**Kick-off: rice-sowing quadcopter**

Farm-machinery dealers want a quadcopter that sows rice from the air, to sell and hire out to growers. Seed on flooded paddies is still broadcast on foot, because wheels sink. Growers will run it all day in a short season, and hired crews will handle it.

**Work**
- Rated payload: 16 kg of rice seed. Bare seed weighs about 0.58 kg a litre and heaps at about 34 degrees.
- Feed adjustable from 1.5 to 4 kg a minute, spread to both sides of the flight line. No seed may run while feeding is off, and the container must run empty.
- At least 6 minutes of hover at full load on one battery. Flight speed up to 10 m/s.
- It follows its own course, keeps its height over the ground and notices obstacles ahead.

**Size and mass**
- Take-off mass at most 42 kg.
- It travels ready to fly in a rack 2.3 m square with 500 mm between shelves, so those limits include the propellers.

**What it must take**
- The dealers' battery: 44.4 V, 18 Ah, 5.5 kg. Its case is 172 x 96 mm and 243 mm deep below the head, with two contact blades pointing down from an overhang on one long side. One person changes it without tools.
- Four of their electric spray heads, 33 mm across and 42 mm long. Owners spray with the same aircraft later, so the heads stay on while it sows. Tank, pump and hoses are another project.

**Conditions**
- Rain, mud, seed dust and hosing down.
- The autopilot touches down at 0.5 m/s or less.

**Business**
- 1,500 aircraft a year, as a middle-priced product: cost counts, but not ahead of reliability in the season.
- We build light machinery in metal and plastic. We cannot make carbon-fibre pieces, and assembly is by hand.

# The design

**What the brief asks of the airframe**

I budget 21.7 kg for the aircraft without seed, so take-off is 37.7 kg. Each rotor then hovers at 37.7 x 9.81 / 4 = 92.5 N. For gusts and climbing I want nearly twice that, 180 N a rotor. One rotor at 180 N is the worst load on the arms in flight.

**1. Rotor spacing and propellers**

The propellers are 914 mm across on a 1,560 mm diagonal. Neighbouring rotors stand 1,103 mm apart, which leaves 189 mm between tips and a 2.02 m square. With the same gap, 1,055 mm propellers would just fill the 2.3 m rack and save about 13% of hover power. They would also lengthen every arm by 100 mm and leave no room for handling. Folding arms would add joints that the rack does not require.

**2. The load hangs between the rear arms**

- A regular cross puts its hub where the seed should be. The container and lid are 233 mm high; on a hub whose roof is at 278 mm they would reach 511 mm, and the seed would still have to pass through the hub.
- Instead all four arms meet a cabin ahead of the middle. The front arms run 558 mm from root to rotor, the rear ones 785 mm. Container and battery hang between the rear pair, and the highest point, the lid, is at 438 mm.
- The centre of a full load lies less than 20 mm ahead of the rotors' centre. Emptying even 16 kg there shifts at most 157 N x 0.02 m = 3 N m, or under 3 N from one pair of rotors to the other.

**3. Aluminium tubes and a two-plate cabin**

- Arms are 40 x 1.5 mm tubes in 6061-T6. At the rear socket's mouth the moment is 180 N x 0.70 m = 126 N m. With a section modulus of 1,683 mm³ that is 75 MPa, and the rotor rises 9 mm. A 30 mm tube of the same wall would let it rise 22 mm.
- The root bolt and the screw that sets the rotor upright pass level, where bending leaves the tube unstressed.
- Extruded sockets stand between two 2 mm plates. Dowel holes are reamed through plates and sockets together, so the rotors stay aligned. The price is that plates and sockets remain a numbered set.
- Two hollow longerons, 20 x 30 mm, carry battery, spreader and landing gear.

**4. Direct-drive rotors**

A geared motor would be smaller, but would add a wet, dusty reduction four times over.

- Ideal hover power is 92.5^1.5 / √(2 x 1.2 x 0.656) = 709 W. At 70% efficiency that is 1,013 W, or 4.4 N m at 2,210 r/min. A motor core 20 mm long would be rated at 4.2 N m, about 4% less. The core is therefore 25 mm long, with a fifth fewer turns to keep its speed per volt: a quarter more torque makes 5.25 N m, for about 0.8 kg in all. Long hovering at full load is to be tested.
- For 180 N at 3,100 r/min, the same efficiency asks for 8.5 N m. The shorter core would peak at 7.6 N m, or about 160 N. This one peaks at 9.5 N m, so the full 180 N needs 63% efficiency, which is to be tested.
- At 100 r/min per volt, top speed needs 31 V plus winding losses, from a 44.4 V pack.
- A 15 mm stainless shaft runs in two 6902 bearings, 28 mm apart between centres.
- Propellers are moulded in glass-filled PPS, which hardly takes up water. Stainless sleeves in the hub carry torque and screw load, so the plastic cannot creep there.

Each pod also holds its speed controller, potted in a finned casting in the motor's air stream, and a spray head underneath.

**5. A container that gives way to the rack**

16 kg of seed is 27.6 litres. This container holds an estimated 10.4 litres, about 6 kg. The missing 17 litres over an inside plan of 306 x 291 mm would add at least 193 mm and break the 500 mm limit. I keep the limit, report the shortfall and ask the buyer: may an upper part of the container come off in the rack, or may the shelves stand just over 700 mm apart, which keeps the room for sliding it in? The 62 mm left over the lid are room for sliding the aircraft in; used for seed, they would add only about 5 litres.

Every sloping floor stands at 38 degrees. Where two floors meet at right angles the valley slopes only 29 degrees, so the corners depend on vibration to empty. So does a narrow level ledge round the outlet, on which the container stands on the spreader. Seed heaps at 34 degrees, so both will hold some: floors at 46 degrees would bring the valley to 36, and the ledge needs a slope too, with the spreader's rim under it, at some cost in volume. The valley would then be only 2 degrees steeper than the heap, so emptying must still be tried with seed. Rotational moulding in HDPE suits this closed, faceted shape.

**6. Pockets measure, air spreads**

- A sliding gate's flow changes with the seed and its depth. A pocketed roller ties the dose to speed: five rings of nine pockets carry about 110 cm³ a turn. From 20 to 80 r/min that is 1.3 to 5.1 kg a minute.
- A rubber lip stands 0.4 mm off the roller, less than a grain, and the worm gear holds the roller when it is off.
- Seed 0.23 m deep presses on the roller's 60 x 100 mm with 580 x 9.81 x 0.23 x 0.006 = 8 N. Even if all of it rubs at 30 mm radius, that is 0.24 N m; the gearmotor gives 2 N m, and the rest is for jammed grains.
- A spinning disc throws all round, into legs and battery. Two ducted fans blow the seed through a T-pipe to a diffuser on each side, between the legs and over the skids. Each needs about 0.02 N m at 20,000 r/min, or 42 W of its 60 W.

**7. Changing the battery**

The pack drops into a moulded bay with a flared mouth and, at its foot, 0.5 mm play on each side. Its socket floats on rubber, and funnelled slots gather the blades. One spring latch snaps over the head; a thumb opens it while the other hand lifts.

**8. Landing gear**

Two skids of solid 12 mm aluminium bar stand 476 mm apart on moulded nylon legs. I estimate up to 3.5 g at touchdown.

**9. Wires and water**

- Hover draws 4 x 27 + 4 = 112 A through AWG4 leads to one board in the cabin. AWG10 leads and a screened bus cable run inside each arm, through plugs with O-rings.
- At 9.5 N m and 3,100 r/min a rotor gives 3,084 W and, with the losses of hovering, draws about 82 A. All four would draw 4 x 82 + 4 = 332 A, but the battery socket bears only 300 A for seconds. The flight controller must hold them to that, which leaves 74 A or about 8.5 N m each, so 180 N on all four at once needs 70% efficiency. Both the limit and the climb it leaves are to be tested.
- Foam closes the cabin at its roof, arms and hatch. The spreader's board has its own gasketed box.
- Two radars watch ahead and below. Satellite aerials stand on the rear arms, 497 mm from the rotors, about 29 mm outside the blade tips.

**Making, at 1,500 a year**

- Plates, hatch, the board box's lid and the spreader's holders: laser-cut, with no dies to pay for.
- Longerons, sockets, motor mounts and leg brackets: extrusions, sawn and drilled in jigs.
- Shafts, bells and stator carriers: turned.
- Pods, covers, legs, bay, pipes and roller rings: injection moulded, with draft and rounded inside corners.
- Heat sinks: die-cast. Foam seals: die-cut, except for bought tape at the cabin's roof.
- Bought: motor cores, bearings, battery and socket, fans, gearmotor, radars, aerials, spray heads and fasteners.

**Assembly**

1. Build cabin wall, sockets and longerons onto the bottom plate; add the power board.
2. Add battery bay, latch, socket and main leads.
3. Wire and pot each arm on the bench, slide it in, bolt and plug it. Add landing gear, motors and pods.
4. Fit top plate, aerials, front radar, antenna frame and flight controller.
5. Hang the finished spreader, shut the hatch, then add container and diffusers.
6. Fit nose cover, propellers and battery.

For service the power board lifts out through the hatch, once container, nose cover and antenna frame are off.

**Check against the brief**

- Payload 16 kg: **missed** for seed, about 6 kg. The airframe is sized for 16 kg; lifting it is to be tested.
- Take-off mass 42 kg: **to be weighed**. The budget gives 37.7 kg, but my estimate from the pieces and wire gives about 41 kg. Hover torque is then 4.8 N m, and stays within the motor's 5.25 if the propellers reach 65% efficiency, which the long hover must show. The walls of a container for all the seed add about 0.7 kg, which leaves only 0.3 kg for the thicker propeller roots and the flight controller's box.
- Rack: **met**, 2.02 m square and 438 mm high.
- Hover 6 minutes: **to be tested**. 80% of 18 Ah at 112 A gives 7.7 minutes, about 6.8 at 41 kg and 6.6 at 41.7.
- Feed 1.5 to 4 kg a minute: **to be tested**. Full pockets give 1.3 to 5.1; at top speed they must fill to at least 79% for 4 kg.
- No seed while off, spread to both sides: **to be tested**.
- Running empty: **missed**, as the corners, the ledge and the stopper that carries the rubber lip hold some seed. The stopper's back falls only 10 degrees, into a pocket, and keeps about 40 g. It must fall to the roller at more than 34 degrees, and the room for that under the spout has to be worked out. There is no drain gate; the roller empties the container.
- Flight at 10 m/s: **missed**. I estimate the propeller's corner at the hub at 0.9 of its fatigue limit at 12 m/s. If that falls in step with speed, 10 m/s leaves 0.75, a factor of 1.3 where 1.5 is usual, and a lost blade means a crash. A thicker root is also stiffer and draws more of the bending to that corner, so its thickness, width and upward tilt have to be worked out together. The first mouldings then need a fatigue run, and the flight itself a test.
- Course, height and obstacles: sensors fitted, **to be tested**.
- Battery: fit **not shown**. The bay leaves 1 mm in all round 172 x 96 mm, which the tolerances of case and bay can use up; the dealers must give the case's, and the play be set by it. Spray heads: **met** for room, 33 mm heads, 42 mm long, on a 40 mm seat 184 mm above the ground; the dealers must confirm their screws, drawn 20 mm apart. The battery needs no tools. The pull that frees its blades is to be tested.
- Touchdown at 0.5 m/s: **to be tested**. I estimate 205 MPa in the skids if their feet grip, against 240 at yield. A free drop will bend them.
- Rain and hosing: **missed**. The flight controller's case is not sealed; it relies on the nose cover and a coated board. Water there can bring the aircraft down, so it needs a gasketed box like the spreader board's. The seals round its seven leads, and its room on the soft mounts under the nose cover, have to be worked out. All other seals are to be tested.
- Mud and seed dust: **not shown**. The open motors draw air through 4.4 mm slots, and their magnets run 0.6 mm from the core. Their bearings must be ordered with rubber seals, and whether the slots need a screen has to be worked out, then tried in dust.
- All-day use through a season: **not shown**. The lives of bearings, roller, latch and seals have to be worked out.
- Cost: **not costed**. Pieces, moulds and hand assembly must be priced before release.

The model that follows has neither the stronger propeller roots nor the flight controller's box, and I will not release it before both are in. Its container waits for the buyer's answer and then gets its steeper floors and sloping ledge. The stopper's steeper back isn't drawn yet either.

design.py (build123d, millimetres) builds the pieces and their assembly, and ends with product, the parts list, where each made piece names the folder of its shop programs. Its other words: bodies: what moves as one, the first standing still; joins: how the copies of a body hold; joints: a tree, each at 0 in the pose drawn; stops: copies that meet at the end of a range; order: each copy with the way it comes from, and how far; show: about six seconds of the product at work; bends: pressed aside as the other moves; limbs: a latch, tab or flap that bends as part of its piece; carries: the load of its use; yearly: how many are made in a year; spec: the ratings, loads, sizes and flows of such a product; drives: what moves each axis; tools: tool points with their payload; balances: it walks, flies, swims or balances; harnesses: wires and cables with their ends, holds and runs, cut to length; tolerances: datums, sizes and fits that matter, by piece. Part 1 of 4:

FILE: design.py
"""Rice-sowing quadcopter. x to its right, y to its nose, z up from the floor."""

import functools
import math
from bisect import bisect
from collections import namedtuple
from itertools import accumulate

from build123d import *


UP, DOWN = (0, 0, 1), (0, 0, -1)
RIGHT, LEFT = (1, 0, 0), (-1, 0, 0)
FORE, AFT = (0, 1, 0), (0, -1, 0)
SIDES = (1, -1)
CUT = Mode.SUBTRACT
CLEAR = {3: 3.4, 4: 4.5, 5: 5.5, 6: 6.6}  # ISO 273 clearance holes
PITCH = {3: 0.5, 4: 0.7, 5: 0.8, 6: 1}  # ISO 261 coarse
PILOT = 2.4  # for 2.9 mm thread-forming screws
INSERT_HOLE = 4  # for M3 heat-set inserts
DRAFT, SLIGHT_DRAFT = 1, 0.6
WINDOW_DRAFT = 3  # of the edges along which the halves of a mould shut on each other
EDGE_BREAK = 0.3  # chamfer on the cut edges of plates and longerons
RIB_BLEND, THIN_BLEND, BLEND = 0.6, 1, 1.5  # inside corners of mouldings: at ribs and bosses, between thin walls, between thick ones
Drilling = namedtuple("Drilling", "at along d depth tapped", defaults=[False])


def pair(x, y):
    return [(s * x, y) for s in SIDES]


def abreast(x, y):
    return [(x, s * y) for s in SIDES]


def corners(x, y):
    return pair(x, y) + pair(x, -y)


def circle_of(count, r, first=0):
    turns = [math.radians(first + 360 * k / count) for k in range(count)]
    return [(r * math.cos(t), r * math.sin(t)) for t in turns]


def both_halves(right):
    return right + [(-x, y) for x, y in reversed(right)]


# ---- Layout. Rotors 1 to 4: front right, front left, rear left, rear right.
WHEELBASE = 1560
ROTOR_XY = WHEELBASE / 2 / math.sqrt(2)
ARM_Z = 250
FRONT_SWEEP, REAR_SWEEP = 38, 55  # ahead of and behind the x axis
FRONT_REACH, REAR_REACH = 558, 785  # rotor axis to the root of its tube
HEADINGS = (FRONT_SWEEP, 180 - FRONT_SWEEP, 180 + REAR_SWEEP, -REAR_SWEEP)
REACHES = (FRONT_REACH, FRONT_REACH, REAR_REACH, REAR_REACH)
BLADE_ANGLES = (46, 120, 143, 85)
SPINS = (1, -1, 1, -1)
VOLTS, ROTOR_AMPS, PHASE_AMPS = 44.4, 27, 38  # hovering at the rated load; a phase carries 46 A for two thirds of the time
PAYLOAD_KG, PEAK_THRUST = 16, 180
PODS = [Pos(x * ROTOR_XY, y * ROTOR_XY, ARM_Z) * Rot(Z=h) for (x, y), h in zip(((1, 1), (-1, 1), (-1, -1), (1, -1)), HEADINGS)]
ROOTS = [pod * Pos(X=-reach) for pod, reach in zip(PODS, REACHES)]
LUG_SIDES = (-1, 1, -1, 1)  # every socket has its clamp lugs outboard
SOCKETS = [root * Rot(X=90 - 90 * s) for root, s in zip(ROOTS, LUG_SIDES)]

# ---- Arms
TUBE_D, TUBE_WALL = 40, 1.5
TUBE_BORE, TUBE_LEAD_IN, CLAMP_LEAD_IN = TUBE_D - 2 * TUBE_WALL, (0.7, 2), 1  # for the O-rings, and for the tube in its clamps
CLAMP_BORE, CLAMP_D, SLIT = 40.1, 46, 2
FOAM_T, FOAM_GAP = 3, 2  # closed-cell seals, squeezed by a third
SOCKET_L, SOCKET_W, SOCKET_H, SOCKET_FLANGE = 85, 50, 52, 5
SOCKET_SCREWS = abreast(9, 19) + abreast(38, 19)
SOCKET_DOWELS, DOWEL_D, DOWEL_L = abreast(23.5, 19), 4, 8  # ISO 2338, in both plates, reamed through plate and socket together
SOCKET_CLAMPS, LUG, LUG_TIP = [(28, 31), (70, 31)], 7, 37
CROSS_BOLT_X, CROSS_BOLT_HOLE, CROSS_RIB = 49, 5.2, 28  # level, where the arm's bending leaves the tube unstressed
LOCATOR_X, LOCATOR_HOLE = -7, 4.1  # a level screw sets each rotor upright and keeps it on its arm
ARM_GROMMET_D, ARM_GROMMET_L, ROOT_GROMMET_X, TIP_GROMMET_X = TUBE_BORE - 0.3, 6, 2, -4
ORING_BORE, ORING_CORD, ORING_GROOVE = 33, 2.5, 3.2  # squeezed by 20% in the tube
ARM_GROMMET_HOLES = [(9, 11.2), (-8, 2.8)]  # height and bore for the supply and for the bus cable
MOUNT_X = (-21, 20)
MOUNT_W, MOUNT_TOP, MOUNT_DECK, MOUNT_PAD_Y, MOUNT_PAD_Z = 72, 27, 5, 24.5, -22
MOUNT_CLAMP_X, MOUNT_CLAMP_Z = (-12, 11), -28
MOTOR_SCREWS = corners(15, 29)
SINK_SCREWS = pair(20.5, -16.5)  # y, z
POD_POSTS = abreast(-12, 21)
AERIAL_X = REAR_REACH - 497
SADDLE_W, SADDLE_L, SADDLE_WALL, SADDLE_GAP, SADDLE_EAR, SADDLE_TOP = 26, 71, 3, 0.15, 4.5, 30
SADDLE_BOLTS = abreast(0, 29)
SMA_D, SMA_PITCH, SMA_L, SMA_NUT = 6.35, 0.706, 11, 2  # SMA bulkhead jack, 1/4-36 UNS
JACK_W, JACK_H, JACK_WALL, COAX_D = 8, 7, 2.5, 1.8
COAX_Z = SADDLE_TOP - JACK_WALL - JACK_H / 2

# ---- Motor, from the face of its foot
FOOT_D, FOOT_H, GUARD_D, GUARD_TOP = 78, 5, 106, 8
BEARING_BORE, BEARING_D, BEARING_W = 15, 28, 7  # 6902
BEARING_Z, BEARING_SEAT = (7, 35), BEARING_D - 0.02  # N7
JOURNAL_D, WAVE_ROOM, WAVE_T = BEARING_BORE - 0.02, 1.5, 0.3  # the shaft slides in its bearings, and is bonded while a wave washer preloads them
HUB_D, HUB_TOP = 40, BEARING_Z[1] + BEARING_W
STATOR_D, STATOR_Z, STATOR_H, WINDING = 96, 15, 25, 4
TEETH, TOOTH_W, TOOTH_TIP, SLOT_ROOT_D, SLOT_MOUTH = 36, 2.8, 1, 70, 2
COIL_L, COIL_W = 11, 5.4
MAGNETS, MAGNET_T, MAGNET_W = 42, 2.2, 6  # narrow poles, whose flux the thin yoke carries
AIR_GAP = 0.6
BELL_D, BELL_BORE, BELL_RIM, BELL_ROOF, BELL_TOP = 108, 104, 9.5, 47, 50
MAGNET_Z = (13, 42)
SEAT_D, SEAT_Z = 42, 56
SHAFT_HEAD_D, SHAFT_HEAD_Z, SHAFT_PRESS, PILOT_D = 19, 53, 0.05, 10  # the shaft is pressed into the warmed bell
BELL_BOSS_D, BELL_BOSS_Z, BELL_FILLET = 24, HUB_TOP + WAVE_ROOM, 2  # the boss lengthens that seat, and bears on the wave washer
BELL_VENTS, BELL_VENT_R, BELL_VENT_W, BELL_VENT_ARC = 6, 37, 14, 26
FOOT_VENTS, FOOT_VENT_R, FOOT_VENT_W, FOOT_VENT_ARC = 8, 44, 8, 26
END_WASHER_T = 1.6
PROP_SCREWS = circle_of(4, 15, 45)
PROP_HUB_D, PROP_HUB_H, PROP_PLATE_T = 44, 10, 2
PROP_RIB = 4  # through the hub's pockets, from blade to blade
DRIVE_SLEEVE_D, DRIVE_SLEEVE_SUNK = 8, 2  # hollow dowels carry the torque, and the pull of the screws
PROP_Z = SEAT_Z + PROP_HUB_H / 2
# radius, leading edge, trailing edge, pitch angle, thickness, arch of the face. 100 N at 2300 r/min, 180 N at 3100
BLADE = [(8, 17, -17, 0, 6, 0), (28, 17, -18, 2, 6, 0), (58, 20, -27, 13, 6.2, 1), (100, 26, -47, 20, 6.2, 3), (150, 27, -48, 17.5, 6.2, 3.6),
         (230, 25, -41, 14, 6, 2.8), (320, 21, -31, 10.5, 4.8, 2.1), (400, 14, -23, 8.5, 3.2, 1.4), (440, 9, -17, 7.5, 2.2, 0.9), (457, 2, -13, 7, 1.8, 0.4)]
BLADE_LAND = 0.9
AEROFOIL = [(0, 0), (0.04, 0.6), (0.14, 0.95), (0.28, 1), (0.52, 0.7), (0.76, 0.32), (1, 0)]  # shares of chord and thickness; the mass lies forward, against flutter
SHANK = [(0, 0), (0.08, 0.85), (0.25, 1), (0.5, 1), (0.75, 0.92), (0.92, 0.8), (1, 0)]  # the full section of the root
SHANK_R = (26, 58)  # radii between which it becomes the aerofoil

# ---- Pod, from the crossing of rotor and arm axes, x outward. Rows: z, inner end, tip, half width, fullness at each end
POD_WALL = 2
POD_UPPER = [(0, -86, 88, 62, 2, 2.6), (9, -85, 87, 61.6, 2, 2.6), (16, -78, 80, 60.8, 2, 2.4), (23, -67, 68, 59.5, 2, 2.2), (30, -59, 59, 58, 2, 2)]
POD_LOWER = [(0, -86, 88, 62, 2, 2.6), (-10, -85, 87, 61.4, 2, 2.6), (-21, -75, 74, 56, 2, 2.4), (-37, -55, 51, 43, 2, 2.1), (-54, -32, 31, 29, 2, 2), (-66, -20, 20, 20, 2, 2)]
POD_FLOOR = POD_LOWER[-1][0]
POD_OPENING = 113
COLLAR = [(-98, 22.6), (-64, 24.5)]  # x, radius
POD_SCREWS = abreast(-58, 31) + abreast(33, 51)
POD_VENTS, POD_VENT_SIZE = [(52 - abs(y) / 3, y) for y in range(-21, 22, 7)], (30, 4.4)  # the motor draws its air in here, over the fins
POD_DRAINS = corners(17, 11)
WELL_D, WELL_FLOOR = 6.4, 2.5
BUMPER_FROM, BUMPER_TIP, BUMPER_H, TONGUE_W, TONGUE_T = 56, 98, 19, 44, 3
ESC_X, BOARD_T = 50, 1.6
ESC_PLAN = [(-26, -42), (12, -42), (26, -28), (26, 28), (12, 42), (-26, 42)]
ESC_HOLES = abreast(-9.5, 37.5) + abreast(15, 32.5)
ESC_PADS, PHASE_PADS = abreast(-17.4, 4.4), [(3.2, y) for y in (21, 5, -11)]
BUS_PADS, ATOMISER_PADS = [(-23.4, y) for y in (-36.8, -39.2)], [(-19.8 + 2.4 * k, -38.6) for k in range(3)]
ESC_CANS, ESC_COIL, SWITCH_OFF = [(-19.5, y) for y in (28.5, 15, -15, -28.5)], (7.4, 37.2), 9.8
PAD_T, SINK_T, SINK_LEG, SINK_LEG_W = 1, 3, 4, 62
SINK_RIM, SINK_WALL, SINK_PLAY, POTTING_TOP, CAST_DRAFT = 7, 2.3, 0.7, 6.5, 3.5
FINS, FIN_T = [(y, 66 - abs(y) / 4) for y in (-27, -14, -7, 0, 7, 14, 27)], 3.4  # y, outer end
SUPPLY_WAY, PHASE_WAY = (-0.7, 0, 0.7), (0, 0.6, 0.8)  # how the leads leave the potting
PHASE_TURNS = (146, 135, 124)  # the motor's leads come down through one vent of its foot
ATOMISER_D, ATOMISER_H, SPINDLE_D, SPINDLE_FLAT, SPINDLE_L = 33, 42, 6, 2.5, 7
ATOMISER_SCREWS = pair(10, 0)
ATOMISER_LEAD = (0, -9)
DISC_D, DISC_Z = 54, POD_FLOOR - ATOMISER_H - 9

# ---- Centre frame
PLATE_T = 2
DECK_Z = ARM_Z - SOCKET_H / 2 - PLATE_T  # underside of the bottom plate
FLOOR_Z = DECK_Z + PLATE_T
ROOF_Z = ARM_Z + SOCKET_H / 2 + PLATE_T  # upper face of the top plate
PLATE_REAR, PLATE_LOBE = 66, (48, 26)
CABIN = [(70.3, 72), (129, 113.1), (129, 183.2), (69.8, 259)]
CABIN_WALL, CABIN_H, CABIN_PORT = 3, SOCKET_H - FOAM_GAP, 32
CABIN_SCREWS = pair(28, 77) + pair(28, 254)
LEAD_GATE_X, LEAD_GATE_Z, LEAD_GATE_REACH, LEAD_GATE_WAY = 63, 11, 8, (-0.6, 0.8)
PILLARS, PILLAR_D = pair(48, 349), 8  # tie the noses of the two plates
LONGERON_X, LONGERON_Y, LONGERON_W, LONGERON_H, LONGERON_WEB, LONGERON_FLANGE = 107, (-284, 240), 20, 30, 2, 3
LONGERON_CORNER = 1.5
LONGERON_RIB, LONGERON_RIB_W = 6, 10  # where the flanges are tapped
KEEL_Z = DECK_Z - LONGERON_H
DECK_SCREW_Y = (136, 164)
BEAM_Y, BEAM_W, BEAM_T = -104, 20, 4
PDB_Y, PDB_SIZE, PDB_HOLES, STANDOFF_D, STANDOFF_H = 158, (84, 120), pair(36, 54) + pair(36, -36), 7.1, 10
PDB_PADS, PDB_AVIONICS, PDB_PAYLOAD = pair(17, -47), pair(16, 54), (-22, 0)
STUD_L, LUG_T = 13, 2.4  # M6 studs, and ring lugs for 25 mm2
PDB_OUTLETS = [(27.5, 17.5), (-27.5, 17.5), (-27.5, -17.5), (27.5, -17.5)]
PDB_PORTS = [(34, 34), (-34, 34), (-34, 0), (34, 0)]
HATCH_Y, HATCH_OPENING, HATCH_SIZE, HATCH_T = PDB_Y, (104, 128), (130, 154), 2  # the power board comes out through it
HATCH_SCREWS = corners(59, 71) + abreast(0, 71) + pair(59, 0)
GROMMET_HOLE, GROMMET_LIP, GROMMET_BORES = 12, 1.5, (5, 2.3, 2.3)  # spreader, terrain radar, roof
ROOF_GROMMET, FLOOR_GROMMETS = (42, 245), [(-68, 112), (0, 238)]
CLIP_Y, CLIP_OFFSET, CLIP_FOOT, CLIP_Z, LEAD_D = -72, 11, 2.4, 6, 9.1
BELLY_Y, BELLY_WALL = 240, 2
BELLY = [(0, -108, 140, 90, 5, 3), (-14, -106, 138, 88, 5, 3), (-30, -99, 132, 81, 5, 3), (-42, -86, 120, 68, 5, 3)]
BELLY_SCREWS = pair(56, 160 - BELLY_Y) + pair(40, 322 - BELLY_Y)
TERRAIN_Y, TERRAIN_SIZE, TERRAIN_SCREWS, TERRAIN_EAR = 310, (56, 56, 42), pair(33, -4), 3
RADAR_Y, RADAR_Z, RADAR_SIZE = 388, 212, (116, 62, 72)
RADAR_BRACKET = [(-24, 1.5), (-1.5, 1.5), (-1.5, 24)]  # middle line
RADAR_BRACKET_W, RADAR_BRACKET_T, RADAR_BRACKET_BEND, RADAR_SCREW_X, RADAR_SCREW_OFF = 76, 3, 4, 28, 16

# ---- Landing gear
SKID_X, SKID_Y, SKID_D, SKID_BEND = 238, -30, 12, 26
SKID_FOOT, SKID_KNEE, LEG_TOP = 306, 368, 208  # each way from SKID_Y
SLEEVE_D, SLEEVE_END_D, SLEEVE_BORE, SLEEVE_L, SLEEVE_Y = 24, 17, 12.05, 56, 240
SPLAY = 45
HIP_X, HIP_Z = LONGERON_X + LONGERON_W / 2, 197
KNEE_Z = HIP_Z - (SKID_X - HIP_X) / math.tan(math.radians(SPLAY))
LEG_DROP = math.hypot(SKID_X - HIP_X, HIP_Z - KNEE_Z)
LEG_RAKE = math.atan2(SKID_KNEE - LEG_TOP, LEG_DROP)
LEG = [(17, 17, 19, 3), (45, 22, 24, 3), (100, 22, 24, 3), (160, 20, 20, 3), (210, 18, 15, 2.8), (232, 13, 11, 2.4), (242, 8, 8, 2)]  # along, half width, height, fullness
LEG_WALL, LEG_BOLTS, LEG_PAD, LEG_RIBS = 3.2, (32, 60), 4, (88, 116, 144)
SKID_END, SKID_BOLTS, SKID_PAD = 160, (170, 192), 8.2  # along the leg
BRACKET_L, BRACKET_T, BRACKET_WING, BRACKET_PITCH = 42, 6, 54, 18
BRACKET_Y = LEG_TOP + sum(LEG_BOLTS) / 2 * math.sin(LEG_RAKE)

# ---- Tail
BATTERY_Y, PACK_W, PACK_D, PACK_Z, PACK_R = -174, 172, 96, 45, 14
BAY_TOP, BAY_WALL, BAY_FLOOR, BAY_PLAY = 288, 3.4, 4, 0.5
BUTTRESS_Y, BAY_LEAD_X, BAY_LEAD_Z = 22, 99.5, 246  # each battery lead passes two buttresses
TAIL_W, TAIL_Y = 156, -88  # the overhang of the battery's head and the socket's pocket below it
HEAD_LEDGE, HEAD_TOP, HANDLE_TOP = 312, 330, 354
BAY_SCREWS = corners(LONGERON_X, 34)
LATCH_SCREWS = abreast(78, 7)  # one latch at the tail, clear of the pack's way; its x runs aft
LATCH_T, LATCH_W, LATCH_BEND, LATCH_OPEN = 0.8, 26, 3.2, 8
STRIP_CORNER = 3
LATCH = [(71, -0.4), (91.5, -0.4), (91.5, 90.9), (74, 90.9), (93, 111), (105, 111)]  # middle line, from the bay's underside: foot, hook, ramp, thumb tab
GUARD_X, GUARD_T, GUARD_REACH, BACKSTOP = 16, 3.4, 108, (102.5, 58)  # two cheeks and a pin keep it from being bent too far
TAIL_RIBS = (36, 56)
TAIL_SOCKET_Y, TAIL_SOCKET_Z, TAIL_SOCKET_SIZE, TAIL_POST_X, BLADE_X = -69, 256, (76, 22, 30), 28, 12
TAIL_POST_D, TAIL_WASHER, FUNNEL = 6.4, (15, 3.2, 1), 2.5  # the socket floats on two grommets, and its slots gather the blades
TAIL_POST_TOP = TAIL_SOCKET_Z - DECK_Z + PLATE_T + GROMMET_LIP
TAIL_LEAD_Z = 268

# ---- Nose. Rows: y, half width, height over the rim, fullness
NOSE_RIM, NOSE_WALL, NOSE_Y = 214, 2.2, 188.2
NOSE = [(NOSE_Y, 132, 162, 4.4), (236, 158, 164, 4.2), (284, 160, 155, 4), (356, 116, 122, 3.8), (420, 82, 79, 3.4), (468, 56, 43, 3), (484, 46, 30, 3)]
SPINE = [(NOSE_Y, 66, 171, 9), (236, 68, 174, 9), (284, 65, 165, 8), (356, 53, 133, 7), (420, 40, 88, 6), (468, 29, 49, 5), (484, 24, 35, 5)]
STRAKE, STRAKE_W, STRAKE_H = [(204, 106), (262, 130), (412, 72)], 3, 1.2  # a rib along each flank: y, x
NOSE_REAR_CUT = [(180, 200), (180, 340), (200, 340), (280, 308), (312, 262), (322, 200)]  # y, z
NOSE_FRONT_CUT = [(372, 200), (392, 252), (490, 256), (490, 200)]
NOSE_PEGS, PEG_D, PEG_HOLE = pair(54, 332), 5, 9
FRAME_Y, FRAME_WALL, FRAME_HALF, FRAME_L, FRAME_H = 182, 3, 83, 112, (62, 26)
FRAME_FOOT = 4
FRAME_SCREWS = [p for y in (22, 60, 98) for p in pair(74, y)]
HOLDER_X, HOLDER_W, HOLDER_T, HOLDER_BOLT_Z, HOLDER_SCREW_Z = 48, 30, 4, (300, 314), 388
BUCKLE_X, BUCKLE_W, BUCKLE_T, BUCKLE_ROOT, BUCKLE_TOP = 71, 14, 3, 320, 390  # the tabs stand over the cover, and open with 5 N
BARB_Z, BARB, BARB_W, BARB_H = 360, 2.8, 8, 6.5
COAX_PORT, HATCH_RELIEF = (73, 288), 8  # x, z
FC_Y, DAMPER_D, DAMPER_H = 305, 10, 8
CASE_BOARD, CASE_HOLES, CASE_SIZE, CASE_WALL = (88, 52), corners(39.5, 21.5), (93, 57), 2
FC_PORTS, FC_FEEDS = pair(40.2, 0), [*abreast(-40, 7.8), *abreast(-40, 13.4), (-19, 0)]
CASE_BOARD_Z, CASE_H, CASE_SCREW_Z, CASE_WINDOW, CASE_EDGE = 5, 23, 20, (34, 12), 2

# ---- Container: each facet by its outward direction and a point on it; those off the middle are mirrored
TANK_WALL, TANK_R, TANK_TOP, TANK_FRONT = 3, 16, 422, FRAME_Y - HOLDER_T
FLOOR_RISE = math.tan(math.radians(38))  # every floor is steeper than seed lies
FLOORS = [((1, 0), (58, 0, 232)), ((0, -1), (0, -23, 232)), ((0, 1), (0, 66, 281)), ((0.82, 0.57), (107, 37, 282))]  # the last clears the rear arms
FACETS = [((0, 0, 1), (0, 0, TANK_TOP)), ((0, 1, 0), (0, TANK_FRONT, 0)), ((0, -1, 0), (0, -119, 0)),
          ((1, 0, 0), (156, 0, 0)), ((2, 0, 5), (84, 0, TANK_TOP)), ((5, 0, 4), (156, 0, 370)), ((0, -1, 3), (0, -119, 404)), ((2, -5, 0), (92, -119, 0)),
          ((1, 1, 0), (92, TANK_FRONT, 0)), *(((u * FLOOR_RISE, v * FLOOR_RISE, -1), at) for (u, v), at in FLOORS)]
SPOUT_Y, SPOUT_Z, SPOUT_SIZE, SPOUT_R, LEDGE = 21, (205, DECK_Z), (100, 72), 10, 8  # the ledge stands on the spreader
SPOUT_SCREW_X, SPOUT_SCREW_Z, RIVET_NUT_D, RIVET_NUT_L, RIVET_NUT_GRIP = 28, 213, 5, 10, 4.5
MOUTH_Y, MOUTH_D, MOUTH_H = 72, 150, 10
NECK_LUGS, NECK_LUG_D, NECK_LUG_W, NECK_LUG_Z = 4, 157, 14, (5, 7.6)
LID_WALL, LID_PLAY, LID_TURN, LID_GRIPS = 2.2, 0.8, 22, 12  # a bayonet
HOOK_W, HOOK_T, HOOK_RAMP, HOOK_STOP = 28, 3, 2.2, 3
LID_SEAL, LID_SEAL_T, LID_SEAL_GAP = (152, 139), 5, 3.4

# ---- Spreader, from the roller's axis
ROLLER_Y, ROLLER_Z = 26, 158
ROLLER_D, POCKETS, POCKET_DEPTH, POCKET_W, DIVIDER, RINGS = 60, 9, 8, 18.8, 1.2, 5
RING_W, POCKET_BLEND = POCKET_W + DIVIDER, 0.8
AXLE_D, AXLE_FLAT, AXLE_X, AXLE_PLAY, AXLE_TAPER = 8, 3, (-63, 64.7), 0.09, (2, 4)  # the taper finds the coupling
GROOVE_X, GROOVE_D, GROOVE_W = RINGS * RING_W / 2 + 0.25, 7, 1  # for DIN 6799
TROUGH_R, TROUGH_WALL, TROUGH_IN, TROUGH_END = 31, 3.6, 50.8, 55
TROUGH_REAR = -41  # the roller's top turns aft, and past the stopper the seed has room
TROUGH_TOP, OUTLET_Y, OUTLET_Z, OUTLET_W = DECK_Z - ROLLER_Z, -13, -37, 22
TROUGH_EARS, EAR_T = corners(66, 22), 4
END_SCREWS, COVER_T = [(20, 34), (-49, 0)], 3  # y, z
GEARBOX_Y, GEARBOX_W, GEARBOX_T, GEAR_SHAFT_L, GEAR_SCREWS = (-20, 38), 40, 34, 15, abreast(-10, 14) + abreast(30, 14)  # size 5840: D-shaft 8 x 15, 4 x M4 on 40 x 28
GEAR_SPACER_L, COUPLING_D, COUPLING_X, COUPLING_MOUTH, SET_SCREW_X = 22, 18, (52, 78), 1.5, 72
BAFFLE_GAP, STOPPER_LEAN, STOPPER_TOP, STOPPER_T = 5.3, 6, 46, 3
WIPER_T, WIPER_GAP = 1.5, 0.2
BUSH_D, BUSH_L, END_PLAY = 10, 5, 0.3
HOLDER_PLATE, HOLDER_PLATE_T = [(61, 56), (78, 56), (98, 18), (117, 8), (117, -44), (97, -44), (61, -6)], 4
HOLDER_SCREW_Y = (-2, -34)
PIPE_Z, PIPE_X, PIPE_BORE, PIPE_WALL, PIPE_BEND, THROAT = 88, 32, 37, 2.5, 26, 60
CONE_Y, FAN_Y, FAN_D, FAN_BORE = 18, (62, 104), 55, 51
FAN_LEAD_Y, FAN_LEAD_D, FAN_PLAY = 94, 5.6, 0.12
PIPE_POSTS, PIPE_POST_H = abreast(0, 22), 12
PIPE_SCREWS = pair(62, 16 - THROAT) + pair(62, 16) + pair(67.5, 76) + pair(46, -51 - THROAT)
DRIVER_Y, DRIVER_Z = 76, 38
DRIVER_PORTS = [(-37.2, 7), (-37.6, -7.5), (37.6, 9), (37.6, -6)]
BOX_SIZE, BOX_H, BOX_RIM, BOX_SCREWS = (146, 58), 28, 3, corners(38, 35)  # the sealed case of the spreader board
GLAND_HOLE, GLAND_Y, GLAND_Z, GLAND_BORES = 16, 10.5, 12.5, (5, 3.7, 3.7, 4.5)  # in the order of the ports
BAYONET_X, BAYONET_L, SPIGOT_D, LUG_X, LUG_W, LUG_D, LUG_NOTCH = 62, 26, 42, (10, 16), 8, 46.4, 0.6
PIPE_ENDS = (BAYONET_X + BAYONET_L + 3, FAN_Y[1] + 6)
DIFFUSER_L, DIFFUSER_MOUTH, DIFFUSER_WALL = 140, (104, 34), 2
DIFFUSER_SEAL_T, DIFFUSER_SEAL_GAP = 4, 3
DIFFUSER_RIBS = [(0, 48), (10, 66), (-10, 66)]  # angle, start


# ======================================================================== features that many pieces share
def lean(height, draft=DRAFT):
    return abs(height) * math.tan(math.radians(draft))


def rod(at, along, d, length, draft):
    """A cylinder from a point along a direction; with draft it narrows as it goes."""
    plane = Plane(Vector(at), z_dir=Vector(along))
    return Solid.make_cone(d / 2, d / 2 - lean(length, draft), length, plane) if draft else Solid.make_cylinder(d / 2, length, plane)


def peg(at, along, d, length, draft=0, mode=Mode.ADD):
    add(rod(at, along, d, length, draft), mode=mode)


def lead_in(at, along, bore, width, depth):
    """A chamfer at the mouth of a bore."""
    add(Solid.make_cone(bore / 2 + width, bore / 2 - width, 2 * depth, Plane(Vector(at), z_dir=Vector(along))), mode=CUT)


def posts(spots, d, z0, z1, draft=0, mode=Mode.ADD):
    """Upright bosses, or holes, d across at z0."""
    add([rod((x, y, z0), UP if z1 > z0 else DOWN, d, abs(z1 - z0), draft) for x, y in spots], mode=mode)


def boss(d, z0, z1, draft=0, mode=Mode.ADD):
    posts([(0, 0)], d, z0, z1, draft, mode)


def block(size, z0, z1, at=(0, 0), r=0, draft=0, turn=0, mode=Mode.ADD):
    """An upright pad, or pocket, of that size at z0; with draft it narrows toward z1."""
    ends = []
    for z, less in ((z0, 0), (z1, lean(z1 - z0, draft))):
        w, h = size[0] - 2 * less, size[1] - 2 * less
        with BuildSketch(Plane((*at, z))) as end:
            RectangleRounded(w, h, r - less, turn) if r else Rectangle(w, h, turn)
        ends.append(end.sketch)
    loft(ends, ruled=True, mode=mode) if draft else extrude(ends[0], z1 - z0, dir=UP, mode=mode)


def outline(points, r=0, plane=Plane.XY):
    with BuildSketch(plane) as sketch:
        with BuildLine():
            Polyline(*points, close=True)
        make_face()
        if r:
            fillet(sketch.vertices(), r)
    return sketch.sketch


def turned(profile, mode=Mode.ADD):
    revolve(outline(profile, plane=Plane.XZ), Axis.Z, mode=mode)


def inside_corners(part):
    """The edges at which two faces form a notch."""
    normals, notches = {}, ShapeList()
    for face in part.faces():
        for edge in (edge for edge in face.edges() if edge.length > 0.01):
            normal = face.normal_at(edge @ 0.5)
            if normals.setdefault(edge, normal).cross(normal).dot(edge % 0.5) > 0.5:
                notches.append(edge)
    return notches


def tub(size, rim, floor, r, blend, mode=Mode.ADD):
    """A drafted box, or the room in it, of that size at its rim and rounded at its floor."""
    with BuildPart(mode=Mode.PRIVATE) as box:
        block(size, rim, floor, r=r, draft=DRAFT)
        fillet(box.edges().group_by(Axis.Z)[0 if floor < rim else -1], blend)
    add(box.part, mode=mode)


def tap_drill(hole):
    """The drilling under a thread, which runs on past it."""
    return Drilling(hole.at, hole.along, hole.d - PITCH[hole.d], hole.depth + 3.5 * PITCH[hole.d])


def drilled(holes):
    add([rod(*hole[:4], 0) for hole in holes], mode=CUT)


def flatted(d, flat, plane):
    """The section of a shaft with one flat."""
    with BuildSketch(plane) as sketch:
        Circle(d / 2)
        with Locations((0, flat + d / 2)):
            Rectangle(d, d, mode=CUT)
    return sketch.sketch


def bent_strip(line, t, r, width):
    """Sheet of thickness t along a middle line in the XZ plane, bent with inside radius r."""
    with BuildSketch(Plane.XZ) as edge:
        with BuildLine():
            FilletPolyline(*line, radius=r + t / 2)
        trace(line_width=t)
    strip = extrude(edge.sketch, width / 2, both=True, mode=Mode.PRIVATE)
    tips = [e for e in strip.edges() if any(math.dist((e.center().X, e.center().Z), end) < 0.01 for end in (line[0], line[-1]))]
    add(strip.solid().fillet(STRIP_CORNER, tips))


def even(rows, count, sizes=3):
    """Rows at even steps, on curves that pass through the given ones and never overshoot them."""
    steps = [math.hypot(b[0] - a[0], max(abs(v - u) for u, v in zip(a[1:sizes], b[1:sizes]))) for a, b in zip(rows, rows[1:])]
    rates = [[(v - u) / h for u, v in zip(a, b)] for a, b, h in zip(rows, rows[1:], steps)]
    slopes = [rates[0], *([2 * p * q / (p + q) if p * q > 0 else 0 for p, q in zip(a, b)] for a, b in zip(rates, rates[1:])), rates[-1]]
    out = []
    for i in range(count):
        s, k = i * sum(steps) / (count - 1), 0
        while k < len(steps) - 1 and s > steps[k]:
            s, k = s - steps[k], k + 1
        t, h = s / steps[k], steps[k]
        out.append([(1 + 2 * t) * (1 - t) ** 2 * a + t * (1 - t) ** 2 * h * p + t * t * (3 - 2 * t) * b + t * t * (t - 1) * h * q
                    for a, b, p, q in zip(rows[k], rows[k + 1], slopes[k], slopes[k + 1])])
    return out


def faired(rows, count, degree):
    """Rows on a Bezier curve along the given ones, closer together toward the ends."""
    columns, stations = list(zip(*even(rows, degree + 1))), [(1 - math.cos(math.pi * i / (count - 1))) / 2 for i in range(count)]
    return [[sum(math.comb(degree, k) * t ** k * (1 - t) ** (degree - k) * v for k, v in enumerate(column)) for column in columns] for t in stations]


def inside(rows, wall, ways):
    """The rows one wall further in; ways gives the inward sign of each size."""
    out = []
    for k, row in enumerate(rows):
        a, b = rows[max(k - 1, 0)], rows[min(k + 1, len(rows) - 1)]
        moved = [row[i] + way * wall * math.hypot(1, (b[i] - a[i]) / (b[0] - a[0])) for i, way in enumerate(ways, 1)]
        out.append([row[0], *moved, *row[len(ways) + 1:]])
    return out


def spaced(fine, count):
    """Points at equal distances along a finely divided curve, without its last one."""
    run = [0, *accumulate(math.dist(a, b) for a, b in zip(fine, fine[1:]))]
    spots = [(bisect(run, s := run[-1] * k / count) - 1, s) for k in range(count)]
    return [Vector(*(u + (v - u) * (s - run[i]) / (run[i + 1] - run[i]) for u, v in zip(fine[i], fine[i + 1]))) for i, s in spots], run[-1] / count


def full(value, n):
    return math.copysign(abs(round(value, 12)) ** (2 / n), value)


def oval(z, x0, x1, half, n0, n1):
    """A level outline from x0 to x1, widest at x = 0. Fullness toward each end: 2 is an ellipse, 5 nearly square."""
    ring = [(math.cos(t), math.sin(t)) for t in (math.pi / 2 + k * math.pi / 200 for k in range(401))]
    fine = [(x1 * full(c, n1), half * full(s, n1), z) if c > 0 else (-x0 * full(c, n0), half * full(s, n0), z) for c, s in ring]
    return Wire([Edge.make_spline(spaced(fine, 24)[0], periodic=True, parameters=list(range(25)))])


def bowl(rows, wall=0):
    """A smooth solid through level ovals, or the room inside its wall."""
    return Solid.make_loft([oval(*row) for row in inside(faired(rows, 12, 40), wall, (1, -1, -1))])


def vault(rows, wall=0, below=0):
    """A smooth solid on z = 0 along x through arches (x, half width, height, fullness), or the room inside its wall."""
    wires = []
    for x, half, high, n in inside(faired(rows, 14, 80), wall, (-1, -1)):
        slant = lean(high, 2)
        arch = [(full(math.cos(t), n), full(math.sin(t), n)) for t in (k * math.pi / 400 for k in range(401))]
        fine = [(x, (half - slant * s) * c, (high + below) * s - below) for c, s in arch]
        points, step = spaced(fine, 24)
        ways = [Vector(0, -slant, way * high).normalized() * step for way in SIDES]
        crown = Edge.make_spline([*points, Vector(fine[-1])], ways, parameters=list(range(25)), scale=False)
        wires.append(Wire([crown, Edge.make_line(fine[-1], fine[0])]))
    return Solid.make_loft(wires)


def seat(at, way=UP):
    """The place of a screw or nut that bears at a point, its head toward way."""
    return Plane(Vector(at), z_dir=Vector(way)).location


def spot(place, x=0, y=0, z=0):
    return [round(v, 3) for v in (place * Pos(x, y, z)).position]


def toward(place, way):
    return [round(v, 6) for v in (place * Pos(*way)).position - place.position]


# ======================================================================== arms
def tube_holes(reach):
    return [Drilling((CROSS_BOLT_X, TUBE_D / 2, 0), AFT, CROSS_BOLT_HOLE, TUBE_D), Drilling((reach + LOCATOR_X, -TUBE_D / 2, 0), FORE, LOCATOR_HOLE, 2 * TUBE_WALL)]


def arm_tube(reach):
    with BuildPart() as tube:
        with BuildSketch(Plane.YZ):
            Circle(TUBE_D / 2)
            Circle(TUBE_BORE / 2, mode=CUT)
        extrude(amount=reach + MOUNT_X[1])
        for x, along in ((0, RIGHT), (reach + MOUNT_X[1], LEFT)):
            lead_in((x, 0, 0), along, TUBE_BORE, *TUBE_LEAD_IN)
        drilled(tube_holes(reach))
    return tube.part


def make_front_arm():
    return arm_tube(FRONT_REACH)


def make_rear_arm():
    return arm_tube(REAR_REACH)


def make_arm_grommet():
    with BuildPart() as grommet:
        peg((0, 0, 0), RIGHT, ARM_GROMMET_D, ARM_GROMMET_L)
        add(seat(((ARM_GROMMET_L - ORING_GROOVE) / 2, 0, 0), RIGHT) * make_ring(TUBE_D, ORING_BORE, ORING_GROOVE), mode=CUT)
        for z, bore in ARM_GROMMET_HOLES:
            peg((0, 0, z), RIGHT, bore, ARM_GROMMET_L, mode=CUT)
    return grommet.part


def make_arm_oring():
    with BuildPart() as ring:
        Torus((ORING_BORE + ORING_CORD) / 2, ORING_CORD / 2)
    return ring.part


def make_arm_seal():
    return make_ring(CLAMP_D, CABIN_PORT, FOAM_T)


def socket_section(bore=CLAMP_BORE):
    with BuildSketch() as section:
        Circle(CLAMP_D / 2)
        with Locations(*abreast(0, (SOCKET_H - SOCKET_FLANGE) / 2)):
            RectangleRounded(SOCKET_W, SOCKET_FLANGE, 1)
        Rectangle(24, SOCKET_H)
        with Locations((LUG_TIP - 10, 0)):
            RectangleRounded(20, 2 * LUG, 1.5)
        with Locations((5 - CROSS_RIB, 0)):
            RectangleRounded(10, 10, 1.5)
        Circle(bore / 2, mode=CUT)
    return section.sketch


SOCKET_HOLES = [*(Drilling((x, y, s * SOCKET_H / 2), (0, 0, -s), 4, SOCKET_FLANGE + 2, True) for x, y in SOCKET_SCREWS for s in SIDES),
                *(Drilling((x, y, LUG), DOWN, CLEAR[4], 2 * LUG) for x, y in SOCKET_CLAMPS),
                Drilling((CROSS_BOLT_X, LUG_TIP, 0), AFT, CROSS_BOLT_HOLE, LUG_TIP - TUBE_BORE / 2),
                Drilling((CROSS_BOLT_X, -CROSS_RIB, 0), FORE, 5, CROSS_RIB - TUBE_BORE / 2, True)]
SOCKET_DOWEL_HOLES = [Drilling((x, y, s * SOCKET_H / 2), (0, 0, -s), DOWEL_D, SOCKET_FLANGE) for x, y in SOCKET_DOWELS for s in SIDES]


def make_arm_socket():
    with BuildPart() as socket:
        extrude(Plane.YZ * socket_section(), SOCKET_L)
        Box(SOCKET_L, TUBE_D, SLIT, align=(Align.MIN, Align.MIN, Align.CENTER), mode=CUT)
        lead_in((SOCKET_L, 0, 0), LEFT, CLAMP_BORE, CLAMP_LEAD_IN, CLAMP_LEAD_IN)
        drilled(SOCKET_HOLES + SOCKET_DOWEL_HOLES)
    return socket.part


def mount_section(bore=CLAMP_BORE):
    with BuildSketch() as section:
        Circle(CLAMP_D / 2)
        with Locations((0, MOUNT_TOP - MOUNT_DECK / 2)):
            RectangleRounded(MOUNT_W, MOUNT_DECK, 1)
        with Locations((0, MOUNT_TOP / 2)):
            Rectangle(28, MOUNT_TOP)
        with Locations(*pair(MOUNT_PAD_Y - 5.5, MOUNT_PAD_Z + 14)):  # pads for the heat sink, the lower shell and the locating screw
            RectangleRounded(11, 28, 1.5)
        with Locations((0, MOUNT_CLAMP_Z + 2)):
            RectangleRounded(2 * LUG, 14, 1.5)
        Circle(bore / 2, mode=CUT)
    return section.sketch


MOUNT_HOLES = [*(Drilling((x, y, MOUNT_TOP), DOWN, CLEAR[5], MOUNT_DECK) for x, y in MOTOR_SCREWS),
               *(Drilling((x, LUG, MOUNT_CLAMP_Z), AFT, CLEAR[4], LUG - SLIT / 2) for x in MOUNT_CLAMP_X),
               *(Drilling((x, -LUG, MOUNT_CLAMP_Z), FORE, 4, LUG, True) for x in MOUNT_CLAMP_X),
               *(Drilling((MOUNT_X[1], y, z), LEFT, 3, 8, True) for y, z in SINK_SCREWS),
               *(Drilling((x, y, MOUNT_PAD_Z), UP, 3, 7, True) for x, y in POD_POSTS),
               Drilling((LOCATOR_X, -MOUNT_PAD_Y, 0), FORE, 4, MOUNT_PAD_Y - TUBE_BORE / 2, True)]


def make_motor_mount():
    with BuildPart() as mount:
        extrude(Plane.YZ.offset(MOUNT_X[0]) * mount_section(), MOUNT_X[1] - MOUNT_X[0])
        block((-2 * MOUNT_X[0], SLIT), 0, -TUBE_D, mode=CUT)
        lead_in((MOUNT_X[0], 0, 0), RIGHT, CLAMP_BORE, CLAMP_LEAD_IN, CLAMP_LEAD_IN)
        drilled(MOUNT_HOLES)
        drilled([tap_drill(hole) for hole in MOUNT_HOLES if hole.d == 3])
    return mount.part


def jack_room():
    """The pocket that keys the aerial's jack, and the groove for its lead."""
    with BuildPart() as room:
        block((JACK_W + 0.1, JACK_W + 0.1), SADDLE_TOP - JACK_WALL, 15, draft=-DRAFT)
        block((SADDLE_W, COAX_D + 1.2), COAX_Z + 1.5, 15, (-SADDLE_W / 2, 0), draft=-WINDOW_DRAFT)
    return room.part


def make_aerial_saddle():
    with BuildPart() as saddle:
        peg((-SADDLE_W, 0, 0), RIGHT, TUBE_D + 2 * SADDLE_WALL, 2 * SADDLE_W)
        block((SADDLE_W, 7.5), COAX_Z + 3.5, 15, (-SADDLE_W / 2, 0), draft=-DRAFT)
        block((SADDLE_W, 60), SADDLE_GAP, SADDLE_TOP, draft=DRAFT, mode=Mode.INTERSECT)
        block((16, SADDLE_L), SADDLE_GAP, SADDLE_EAR, r=6, draft=DRAFT)
        boss(15, SADDLE_TOP, 15, -DRAFT)
        boss(SMA_D + 0.15, SADDLE_TOP, 15, mode=CUT)
        add(jack_room(), mode=CUT)
        peg((-SADDLE_W, 0, 0), RIGHT, TUBE_D, 2 * SADDLE_W, mode=CUT)
        posts(SADDLE_BOLTS, CLEAR[4], 0, SADDLE_EAR, mode=CUT)
    return saddle.part


def make_aerial_jack():
    with BuildPart() as jack:
        block((JACK_W, JACK_W), -JACK_H, 0, r=1)
        boss(SMA_D, 0, SMA_L)
    return jack.part


def make_jack_nut():
    with BuildPart() as nut:
        with BuildSketch():
            RegularPolygon(JACK_W / 2, 6, major_radius=False)
            Circle(SMA_D / 2, mode=CUT)
        extrude(amount=SMA_NUT)
    return nut.part


def aerial(profile):
    with BuildPart() as body:
        turned([(0, SMA_L), (SMA_D / 2, SMA_L), (SMA_D / 2, SMA_NUT + 0.5), (5.2, SMA_NUT + 0.5), (5.2, 0), *profile, (0, profile[-1][1])])
        fillet(body.edges().filter_by(GeomType.CIRCLE).sort_by(Axis.Z)[-1], 4)
    return body.part


def make_rtk_aerial():
    return aerial([(8, 0), (8, 12), (10.5, 18), (9.5, 80)])


def make_radio_aerial():
    return aerial([(7.5, 0), (7.5, 14), (7, 16), (6.5, 68)])


# ======================================================================== motor and propeller
def vents(count, r, width, arc):
    with BuildSketch() as slots:
        for k in range(count):
            with BuildLine(mode=Mode.PRIVATE) as middle:
                CenterArc((0, 0), r, 360 * k / count - arc / 2, arc)
            SlotArc(middle.edge(), width)
    return slots.sketch


CARRIER_OUTSIDE = [(FOOT_D / 2 - 0.5, 0), (FOOT_D / 2, 0.5), (FOOT_D / 2, FOOT_H), (GUARD_D / 2, FOOT_H), (GUARD_D / 2, GUARD_TOP), (HUB_D / 2 + 2, GUARD_TOP),
                   (HUB_D / 2 + 2, STATOR_Z), (HUB_D / 2 - 0.02, STATOR_Z), (HUB_D / 2 - 0.02, HUB_TOP - 1), (HUB_D / 2 - 1, HUB_TOP)]
CARRIER_BORE = [(BEARING_D / 2 + 0.5, HUB_TOP), (BEARING_SEAT / 2, HUB_TOP - 0.5), (BEARING_SEAT / 2, BEARING_Z[1]), (12.5, BEARING_Z[1]),
                (12.5, BEARING_Z[0] + BEARING_W), (BEARING_SEAT / 2, BEARING_Z[0] + BEARING_W), (BEARING_SEAT / 2, 0.5), (BEARING_D / 2 + 0.5, 0)]  # seats for 6902


def make_stator_carrier():
    with BuildPart() as carrier:
        turned(CARRIER_OUTSIDE + CARRIER_BORE)
        extrude(vents(FOOT_VENTS, FOOT_VENT_R, FOOT_VENT_W, FOOT_VENT_ARC), GUARD_TOP, dir=UP, mode=CUT)
        posts(MOTOR_SCREWS, 5, 0, GUARD_TOP, mode=CUT)
    return carrier.part


BELL_OUTSIDE = [(BELL_D / 2, BELL_RIM), (BELL_D / 2, BELL_TOP - 3), (BELL_D / 2 - 4, BELL_TOP), (SEAT_D / 2 + 3, BELL_TOP), (SEAT_D / 2, BELL_TOP + 3), (SEAT_D / 2, SEAT_Z)]
BELL_RECESS = [(SHAFT_HEAD_D / 2 + 0.25, SEAT_Z), (SHAFT_HEAD_D / 2 + 0.25, SHAFT_HEAD_Z), (BEARING_BORE / 2 + 0.5, SHAFT_HEAD_Z), (BEARING_BORE / 2, SHAFT_HEAD_Z - 0.5)]
BELL_POCKET = (BELL_BOSS_D / 2, BELL_BORE / 2 - 2)  # inner and outer radius of the room over the windings
BELL_INSIDE = [(BEARING_BORE / 2, BELL_BOSS_Z), (BELL_POCKET[1], BELL_BOSS_Z), (BELL_POCKET[1], MAGNET_Z[1]),
               (BELL_BORE / 2, MAGNET_Z[1]), (BELL_BORE / 2, BELL_RIM + 0.5), (BELL_BORE / 2 + 0.5, BELL_RIM)]


def make_motor_bell():
    inner, outer = BELL_POCKET
    with BuildPart() as bell:
        turned(BELL_OUTSIDE + BELL_RECESS + BELL_INSIDE)
        turned([(inner, BELL_BOSS_Z), (inner, BELL_ROOF), (outer, BELL_ROOF), (outer, BELL_BOSS_Z)], CUT)
        fillet(bell.edges().filter_by(GeomType.CIRCLE).filter_by_position(Axis.Z, BELL_ROOF - 0.1, BELL_ROOF + 0.1).sort_by(SortBy.RADIUS)[:2], BELL_FILLET)
        extrude(vents(BELL_VENTS, BELL_VENT_R, BELL_VENT_W, BELL_VENT_ARC), BELL_TOP, dir=UP, mode=CUT)
        posts(PROP_SCREWS, 4, BELL_BOSS_Z, SEAT_Z, mode=CUT)
        posts(PROP_SCREWS, DRIVE_SLEEVE_D, SEAT_Z - DRIVE_SLEEVE_SUNK, SEAT_Z, mode=CUT)
    return bell.part


SHAFT_Z = (BEARING_Z[0], SEAT_Z + PROP_HUB_H + PROP_PLATE_T)
SHAFT_STEM = [(JOURNAL_D / 2 - 0.5, SHAFT_Z[0]), (JOURNAL_D / 2, SHAFT_Z[0] + 1), (JOURNAL_D / 2, BELL_BOSS_Z - 0.5), ((BEARING_BORE + SHAFT_PRESS) / 2, BELL_BOSS_Z),
              ((BEARING_BORE + SHAFT_PRESS) / 2, SHAFT_HEAD_Z), (SHAFT_HEAD_D / 2, SHAFT_HEAD_Z)]
SHAFT_NOSE = [(SHAFT_HEAD_D / 2, SEAT_Z - 0.5), (PILOT_D / 2 - 0.05, SEAT_Z - 0.5), (PILOT_D / 2 - 0.05, SHAFT_Z[1] - 1), (PILOT_D / 2 - 1, SHAFT_Z[1])]
SHAFT_THREAD = 13


def make_motor_shaft():
    with BuildPart() as shaft:
        turned([(0, SHAFT_Z[0]), *SHAFT_STEM, *SHAFT_NOSE, (0, SHAFT_Z[1])])
        boss(6, SHAFT_Z[0], SHAFT_Z[0] + SHAFT_THREAD, mode=CUT)
        boss(5, SHAFT_Z[0], SHAFT_Z[0] + SHAFT_THREAD + 3, mode=CUT)
    return shaft.part


DRIVE_SLEEVE = (DRIVE_SLEEVE_D - 0.1, CLEAR[4], PROP_HUB_H + DRIVE_SLEEVE_SUNK)


def make_ring(d, bore, height):
    with BuildPart() as ring:
        boss(d, 0, height)
        boss(bore, 0, height, mode=CUT)
    return ring.part


def make_drive_sleeve():
    return make_ring(*DRIVE_SLEEVE)

def make_bearing_ring(d, bore):
    with BuildPart() as ring:
        add(make_ring(d, bore, BEARING_W))
        chamfer(ring.edges().filter_by(GeomType.CIRCLE), 0.3)
    return ring.part


def make_wave_washer():
    """Three waves, squeezed by 0.5 to about 40 N; drawn 0.2 higher than their room."""
    swing = (WAVE_ROOM + 0.2 - WAVE_T) / 2
    rims = [Edge.make_spline([Vector(x, y, swing * (1 + math.cos(k * math.pi / 4))) for k, (x, y) in enumerate(circle_of(24, r))], periodic=True, parameters=list(range(25)))
            for r in (7.7, 9.5)]
    with BuildPart() as washer:
        add(Solid.extrude(Face.make_surface_from_curves(*rims), (0, 0, WAVE_T)))
    return washer.part


def make_stator():
    """Wound frameless stator of insulated 0.2 mm electrical steel."""
    rim, root, first = STATOR_D / 2, SLOT_ROOT_D / 2, 180 / TEETH
    with BuildPart() as stator:
        with BuildSketch():
            Circle(rim)
            Circle(rim - TOOTH_TIP, mode=CUT)
            with PolarLocations(rim, TEETH):
                Rectangle(4 * TOOTH_TIP, SLOT_MOUTH, mode=CUT)
            Circle(root)
            with PolarLocations((root + rim - TOOTH_TIP) / 2, TEETH, first):
                Rectangle(rim - root, TOOTH_W)
        extrude(amount=STATOR_H)
        with BuildSketch(Plane.XY.offset(-WINDING)):
            with PolarLocations(rim - TOOTH_TIP - COIL_L / 2, TEETH, first):
                Rectangle(COIL_L, COIL_W)
        extrude(amount=STATOR_H + 2 * WINDING)
        turned([(0, 0), (HUB_D / 2 + 0.5, 0), (HUB_D / 2, 0.5), (HUB_D / 2, STATOR_H), (0, STATOR_H)], CUT)
    return stator.part


def make_magnet_ring():
    """Steel yoke with N42SH magnets."""
    with BuildPart() as ring:
        add(make_ring(BELL_BORE - 0.06, BELL_BORE - 3, MAGNET_Z[1] - MAGNET_Z[0]))
        chamfer(ring.edges().filter_by(GeomType.CIRCLE).group_by(SortBy.RADIUS)[-1], 0.5)
        with BuildSketch(Plane.XY.offset(STATOR_Z - MAGNET_Z[0])):
            with PolarLocations(STATOR_D / 2 + AIR_GAP + MAGNET_T / 2, MAGNETS):
                Rectangle(MAGNET_T, MAGNET_W)
        extrude(amount=STATOR_H)
    return ring.part


def blade_rows():
    return faired(BLADE, 24, 200)


def blade_skins(spin, r, lead, trail, pitch, thick, arch):
    """Back and face of a section, from its leading to its trailing edge."""
    slope, belly = math.tan(math.radians(pitch)), max(0.15, 0.5 - r / 250)
    full = min(1, max(0, (SHANK_R[1] - r) / (SHANK_R[1] - SHANK_R[0])))
    shares = [[a + (b - a) * full for a, b in zip(foil, shank)] for foil, shank in zip(AEROFOIL, SHANK)]
    stations = [(lead + (trail - lead) * f, 4 * arch * f * (1 - f), t) for f, t in shares]
    return [[Vector(r, spin * y, y * slope + rise + side * (BLADE_LAND / 2 + part * t * (thick - BLADE_LAND))) for y, rise, t in stations]
            for side, part in ((1, 1 - belly), (-1, belly))]


def propeller(spin):
    wires = []
    for row in blade_rows():
        back, face = blade_skins(spin, *row)
        wires.append(Wire([Edge.make_spline(back, parameters=list(range(7))), Edge.make_line(back[-1], face[-1]),
                           Edge.make_spline(face[::-1], parameters=list(range(7))), Edge.make_line(face[0], back[0])]))
    blade = Solid.make_loft(wires)
    rim, half = PROP_HUB_D / 2, PROP_HUB_H / 2
    with BuildPart() as pockets:  # between the bosses of the dowels
        for k, at in enumerate(circle_of(4, 13.6)):
            block((12, 15), -half, half - 3, at, r=5.5, draft=DRAFT, turn=90 * k)
        block((PROP_HUB_D, PROP_RIB), -half, half, draft=-DRAFT, mode=CUT)
        posts(PROP_SCREWS, DRIVE_SLEEVE_D + 4, -half, half, -DRAFT, CUT)
    with BuildPart() as prop:
        turned([(0, -half), (rim - 1, -half), (rim, -1), (rim, 1), (rim - 1, half), (0, half)])
        with PolarLocations(0, 2):
            add(blade)
        boss(PILOT_D, -half, half, mode=CUT)
        add(pockets.part, mode=CUT)
        posts(PROP_SCREWS, DRIVE_SLEEVE_D, -half, half, mode=CUT)
    return prop.part


def make_propeller_ccw():
    return propeller(1)


def make_propeller_cw():
    return propeller(-1)


def make_propeller_plate():
    with BuildPart() as plate:
        add(make_ring(SEAT_D, PILOT_D + 0.4, PROP_PLATE_T))
        posts(PROP_SCREWS, CLEAR[4], 0, PROP_PLATE_T, mode=CUT)
    return plate.part


# ======================================================================== pod
def pod_body(side, wall=0):
    """The upper (1) or lower (-1) half of the pod with its collar round the arm, or the room inside it."""
    (x0, r0), (x1, r1) = COLLAR
    with BuildPart() as body:
        revolve(outline([(x0 + wall - 0.5, 0), (x0 + wall, r0 - wall), (x1, r1 - wall), (x1 + 14, 18 - wall), (x1 + 14, 0)]), Axis.X)
        split(bisect_by=Plane.XY, keep=Keep.TOP if side > 0 else Keep.BOTTOM)
        add(bowl(POD_UPPER if side > 0 else POD_LOWER, wall))
        if side < 0 and wall:
            split(bisect_by=Plane.XY.offset(POD_FLOOR + wall))
    return body.part


def pod_openings():
    """The seat on the arm, and the slot for the bumper's tongue."""
    return [rod((COLLAR[0][0] - 2, 0, 0), RIGHT, CLAMP_BORE, 8, 0), Solid.make_box(20, TONGUE_W, TONGUE_T, Plane((POD_UPPER[0][2] - 10, -TONGUE_W / 2, -TONGUE_T / 2)))]


def make_pod_top():
    with BuildPart() as room:
        add(pod_body(1, POD_WALL))
        posts(POD_SCREWS, 6, 0, 30, -DRAFT, CUT)
    with BuildPart() as shell:
        add(pod_body(1))
        add(room.part, mode=CUT)
        boss(POD_OPENING, 31, 24, -2, CUT)
        posts(POD_SCREWS, PILOT, 0, 10, mode=CUT)
        add(pod_openings(), mode=CUT)
    return shell.part


POD_WELLS = [(POD_SCREWS, 0), (POD_POSTS, MOUNT_PAD_Z)]  # screw wells and the height of their tops


def pod_vents():
    with BuildPart() as slots:
        for at in POD_VENTS:
            block(POD_VENT_SIZE, -58, -15, at, r=2, draft=-SLIGHT_DRAFT)
        for at in POD_DRAINS:
            block((9, 3), POD_FLOOR - 1, POD_FLOOR + 14, at, r=1.2, draft=-DRAFT)
    return slots.part


def make_pod_bottom():
    with BuildPart() as room:
        add(pod_body(-1, POD_WALL))
        for spots, top in POD_WELLS:
            posts(spots, WELL_D + 3, top, POD_FLOOR, -DRAFT, CUT)
            fillet(room.edges(Select.NEW).filter_by_position(Axis.Z, POD_FLOOR, top - 1), RIB_BLEND)
    with BuildPart() as shell:
        add(pod_body(-1))
        add(room.part, mode=CUT)
        for spots, top in POD_WELLS:
            posts(spots, WELL_D, top - WELL_FLOOR, POD_FLOOR - 1, -DRAFT, CUT)
            posts(spots, CLEAR[3], top, top - WELL_FLOOR, mode=CUT)
        posts(ATOMISER_SCREWS, CLEAR[3], POD_FLOOR, POD_FLOOR + POD_WALL, mode=CUT)
        posts([ATOMISER_LEAD], 9, POD_FLOOR, POD_FLOOR + POD_WALL, mode=CUT)
        add(pod_vents(), mode=CUT)
        add(pod_openings(), mode=CUT)
    return shell.part


def pod_plan(less, z):
    """The pod's widest outline, drawn in by less."""
    _, x0, tip, half, n0, n1 = POD_UPPER[0]
    return Face(oval(z, x0, tip - less, half - less, n0, n1))


def make_pod_bumper():
    _, x0, tip, half, n0, n1 = POD_UPPER[0]
    with BuildPart() as catch:  # tongue and bead, trapped between the shells
        extrude(pod_plan(POD_WALL + 0.4, 0), 3, both=True)
        extrude(pod_plan(-2, 0), TONGUE_T / 2, both=True)
        extrude(pod_plan(POD_WALL + 3, 0), 3, both=True, mode=CUT)
        block((40, TONGUE_W), -5, 5, (tip, 0), mode=Mode.INTERSECT)
    with BuildPart() as bumper:
        add(Solid.make_loft([oval(z * BUMPER_H / 2, x0, BUMPER_TIP - 2.5 * abs(z), half + 2.5 - 2 * abs(z), n0, n1) for z in (-1, 0, 1)]))
        block((60, 3 * half), -BUMPER_H, BUMPER_H, (BUMPER_FROM + 30, 0), mode=Mode.INTERSECT)
        extrude(pod_plan(0, 0), BUMPER_H, both=True, mode=CUT)
        add(catch.part)
    return bumper.part


def esc_plan(more, z):
    """The controller's outline about its middle, grown by more."""
    with BuildSketch(Plane.XY.offset(z)) as plan:
        add(outline(ESC_PLAN, 3))
        if more:
            offset(amount=more)
    return plan.sketch


def sink_room(top):
    with BuildPart() as room:
        loft([esc_plan(SINK_PLAY, -PAD_T), esc_plan(SINK_PLAY + lean(top + PAD_T, CAST_DRAFT), top)], ruled=True)
        fillet(room.edges().group_by(Axis.Z)[0], SINK_PLAY - 0.1)
    return room.part


SINK_FLOOR = -PAD_T - SINK_T
SINK_HOLES = [*(Drilling((MOUNT_X[1], y, z), RIGHT, CLEAR[3], SINK_LEG + 1) for y, z in SINK_SCREWS),
              *(Drilling((ESC_X + x, y, -PAD_T), DOWN, 3, SINK_T + 2, True) for x, y in ESC_HOLES)]
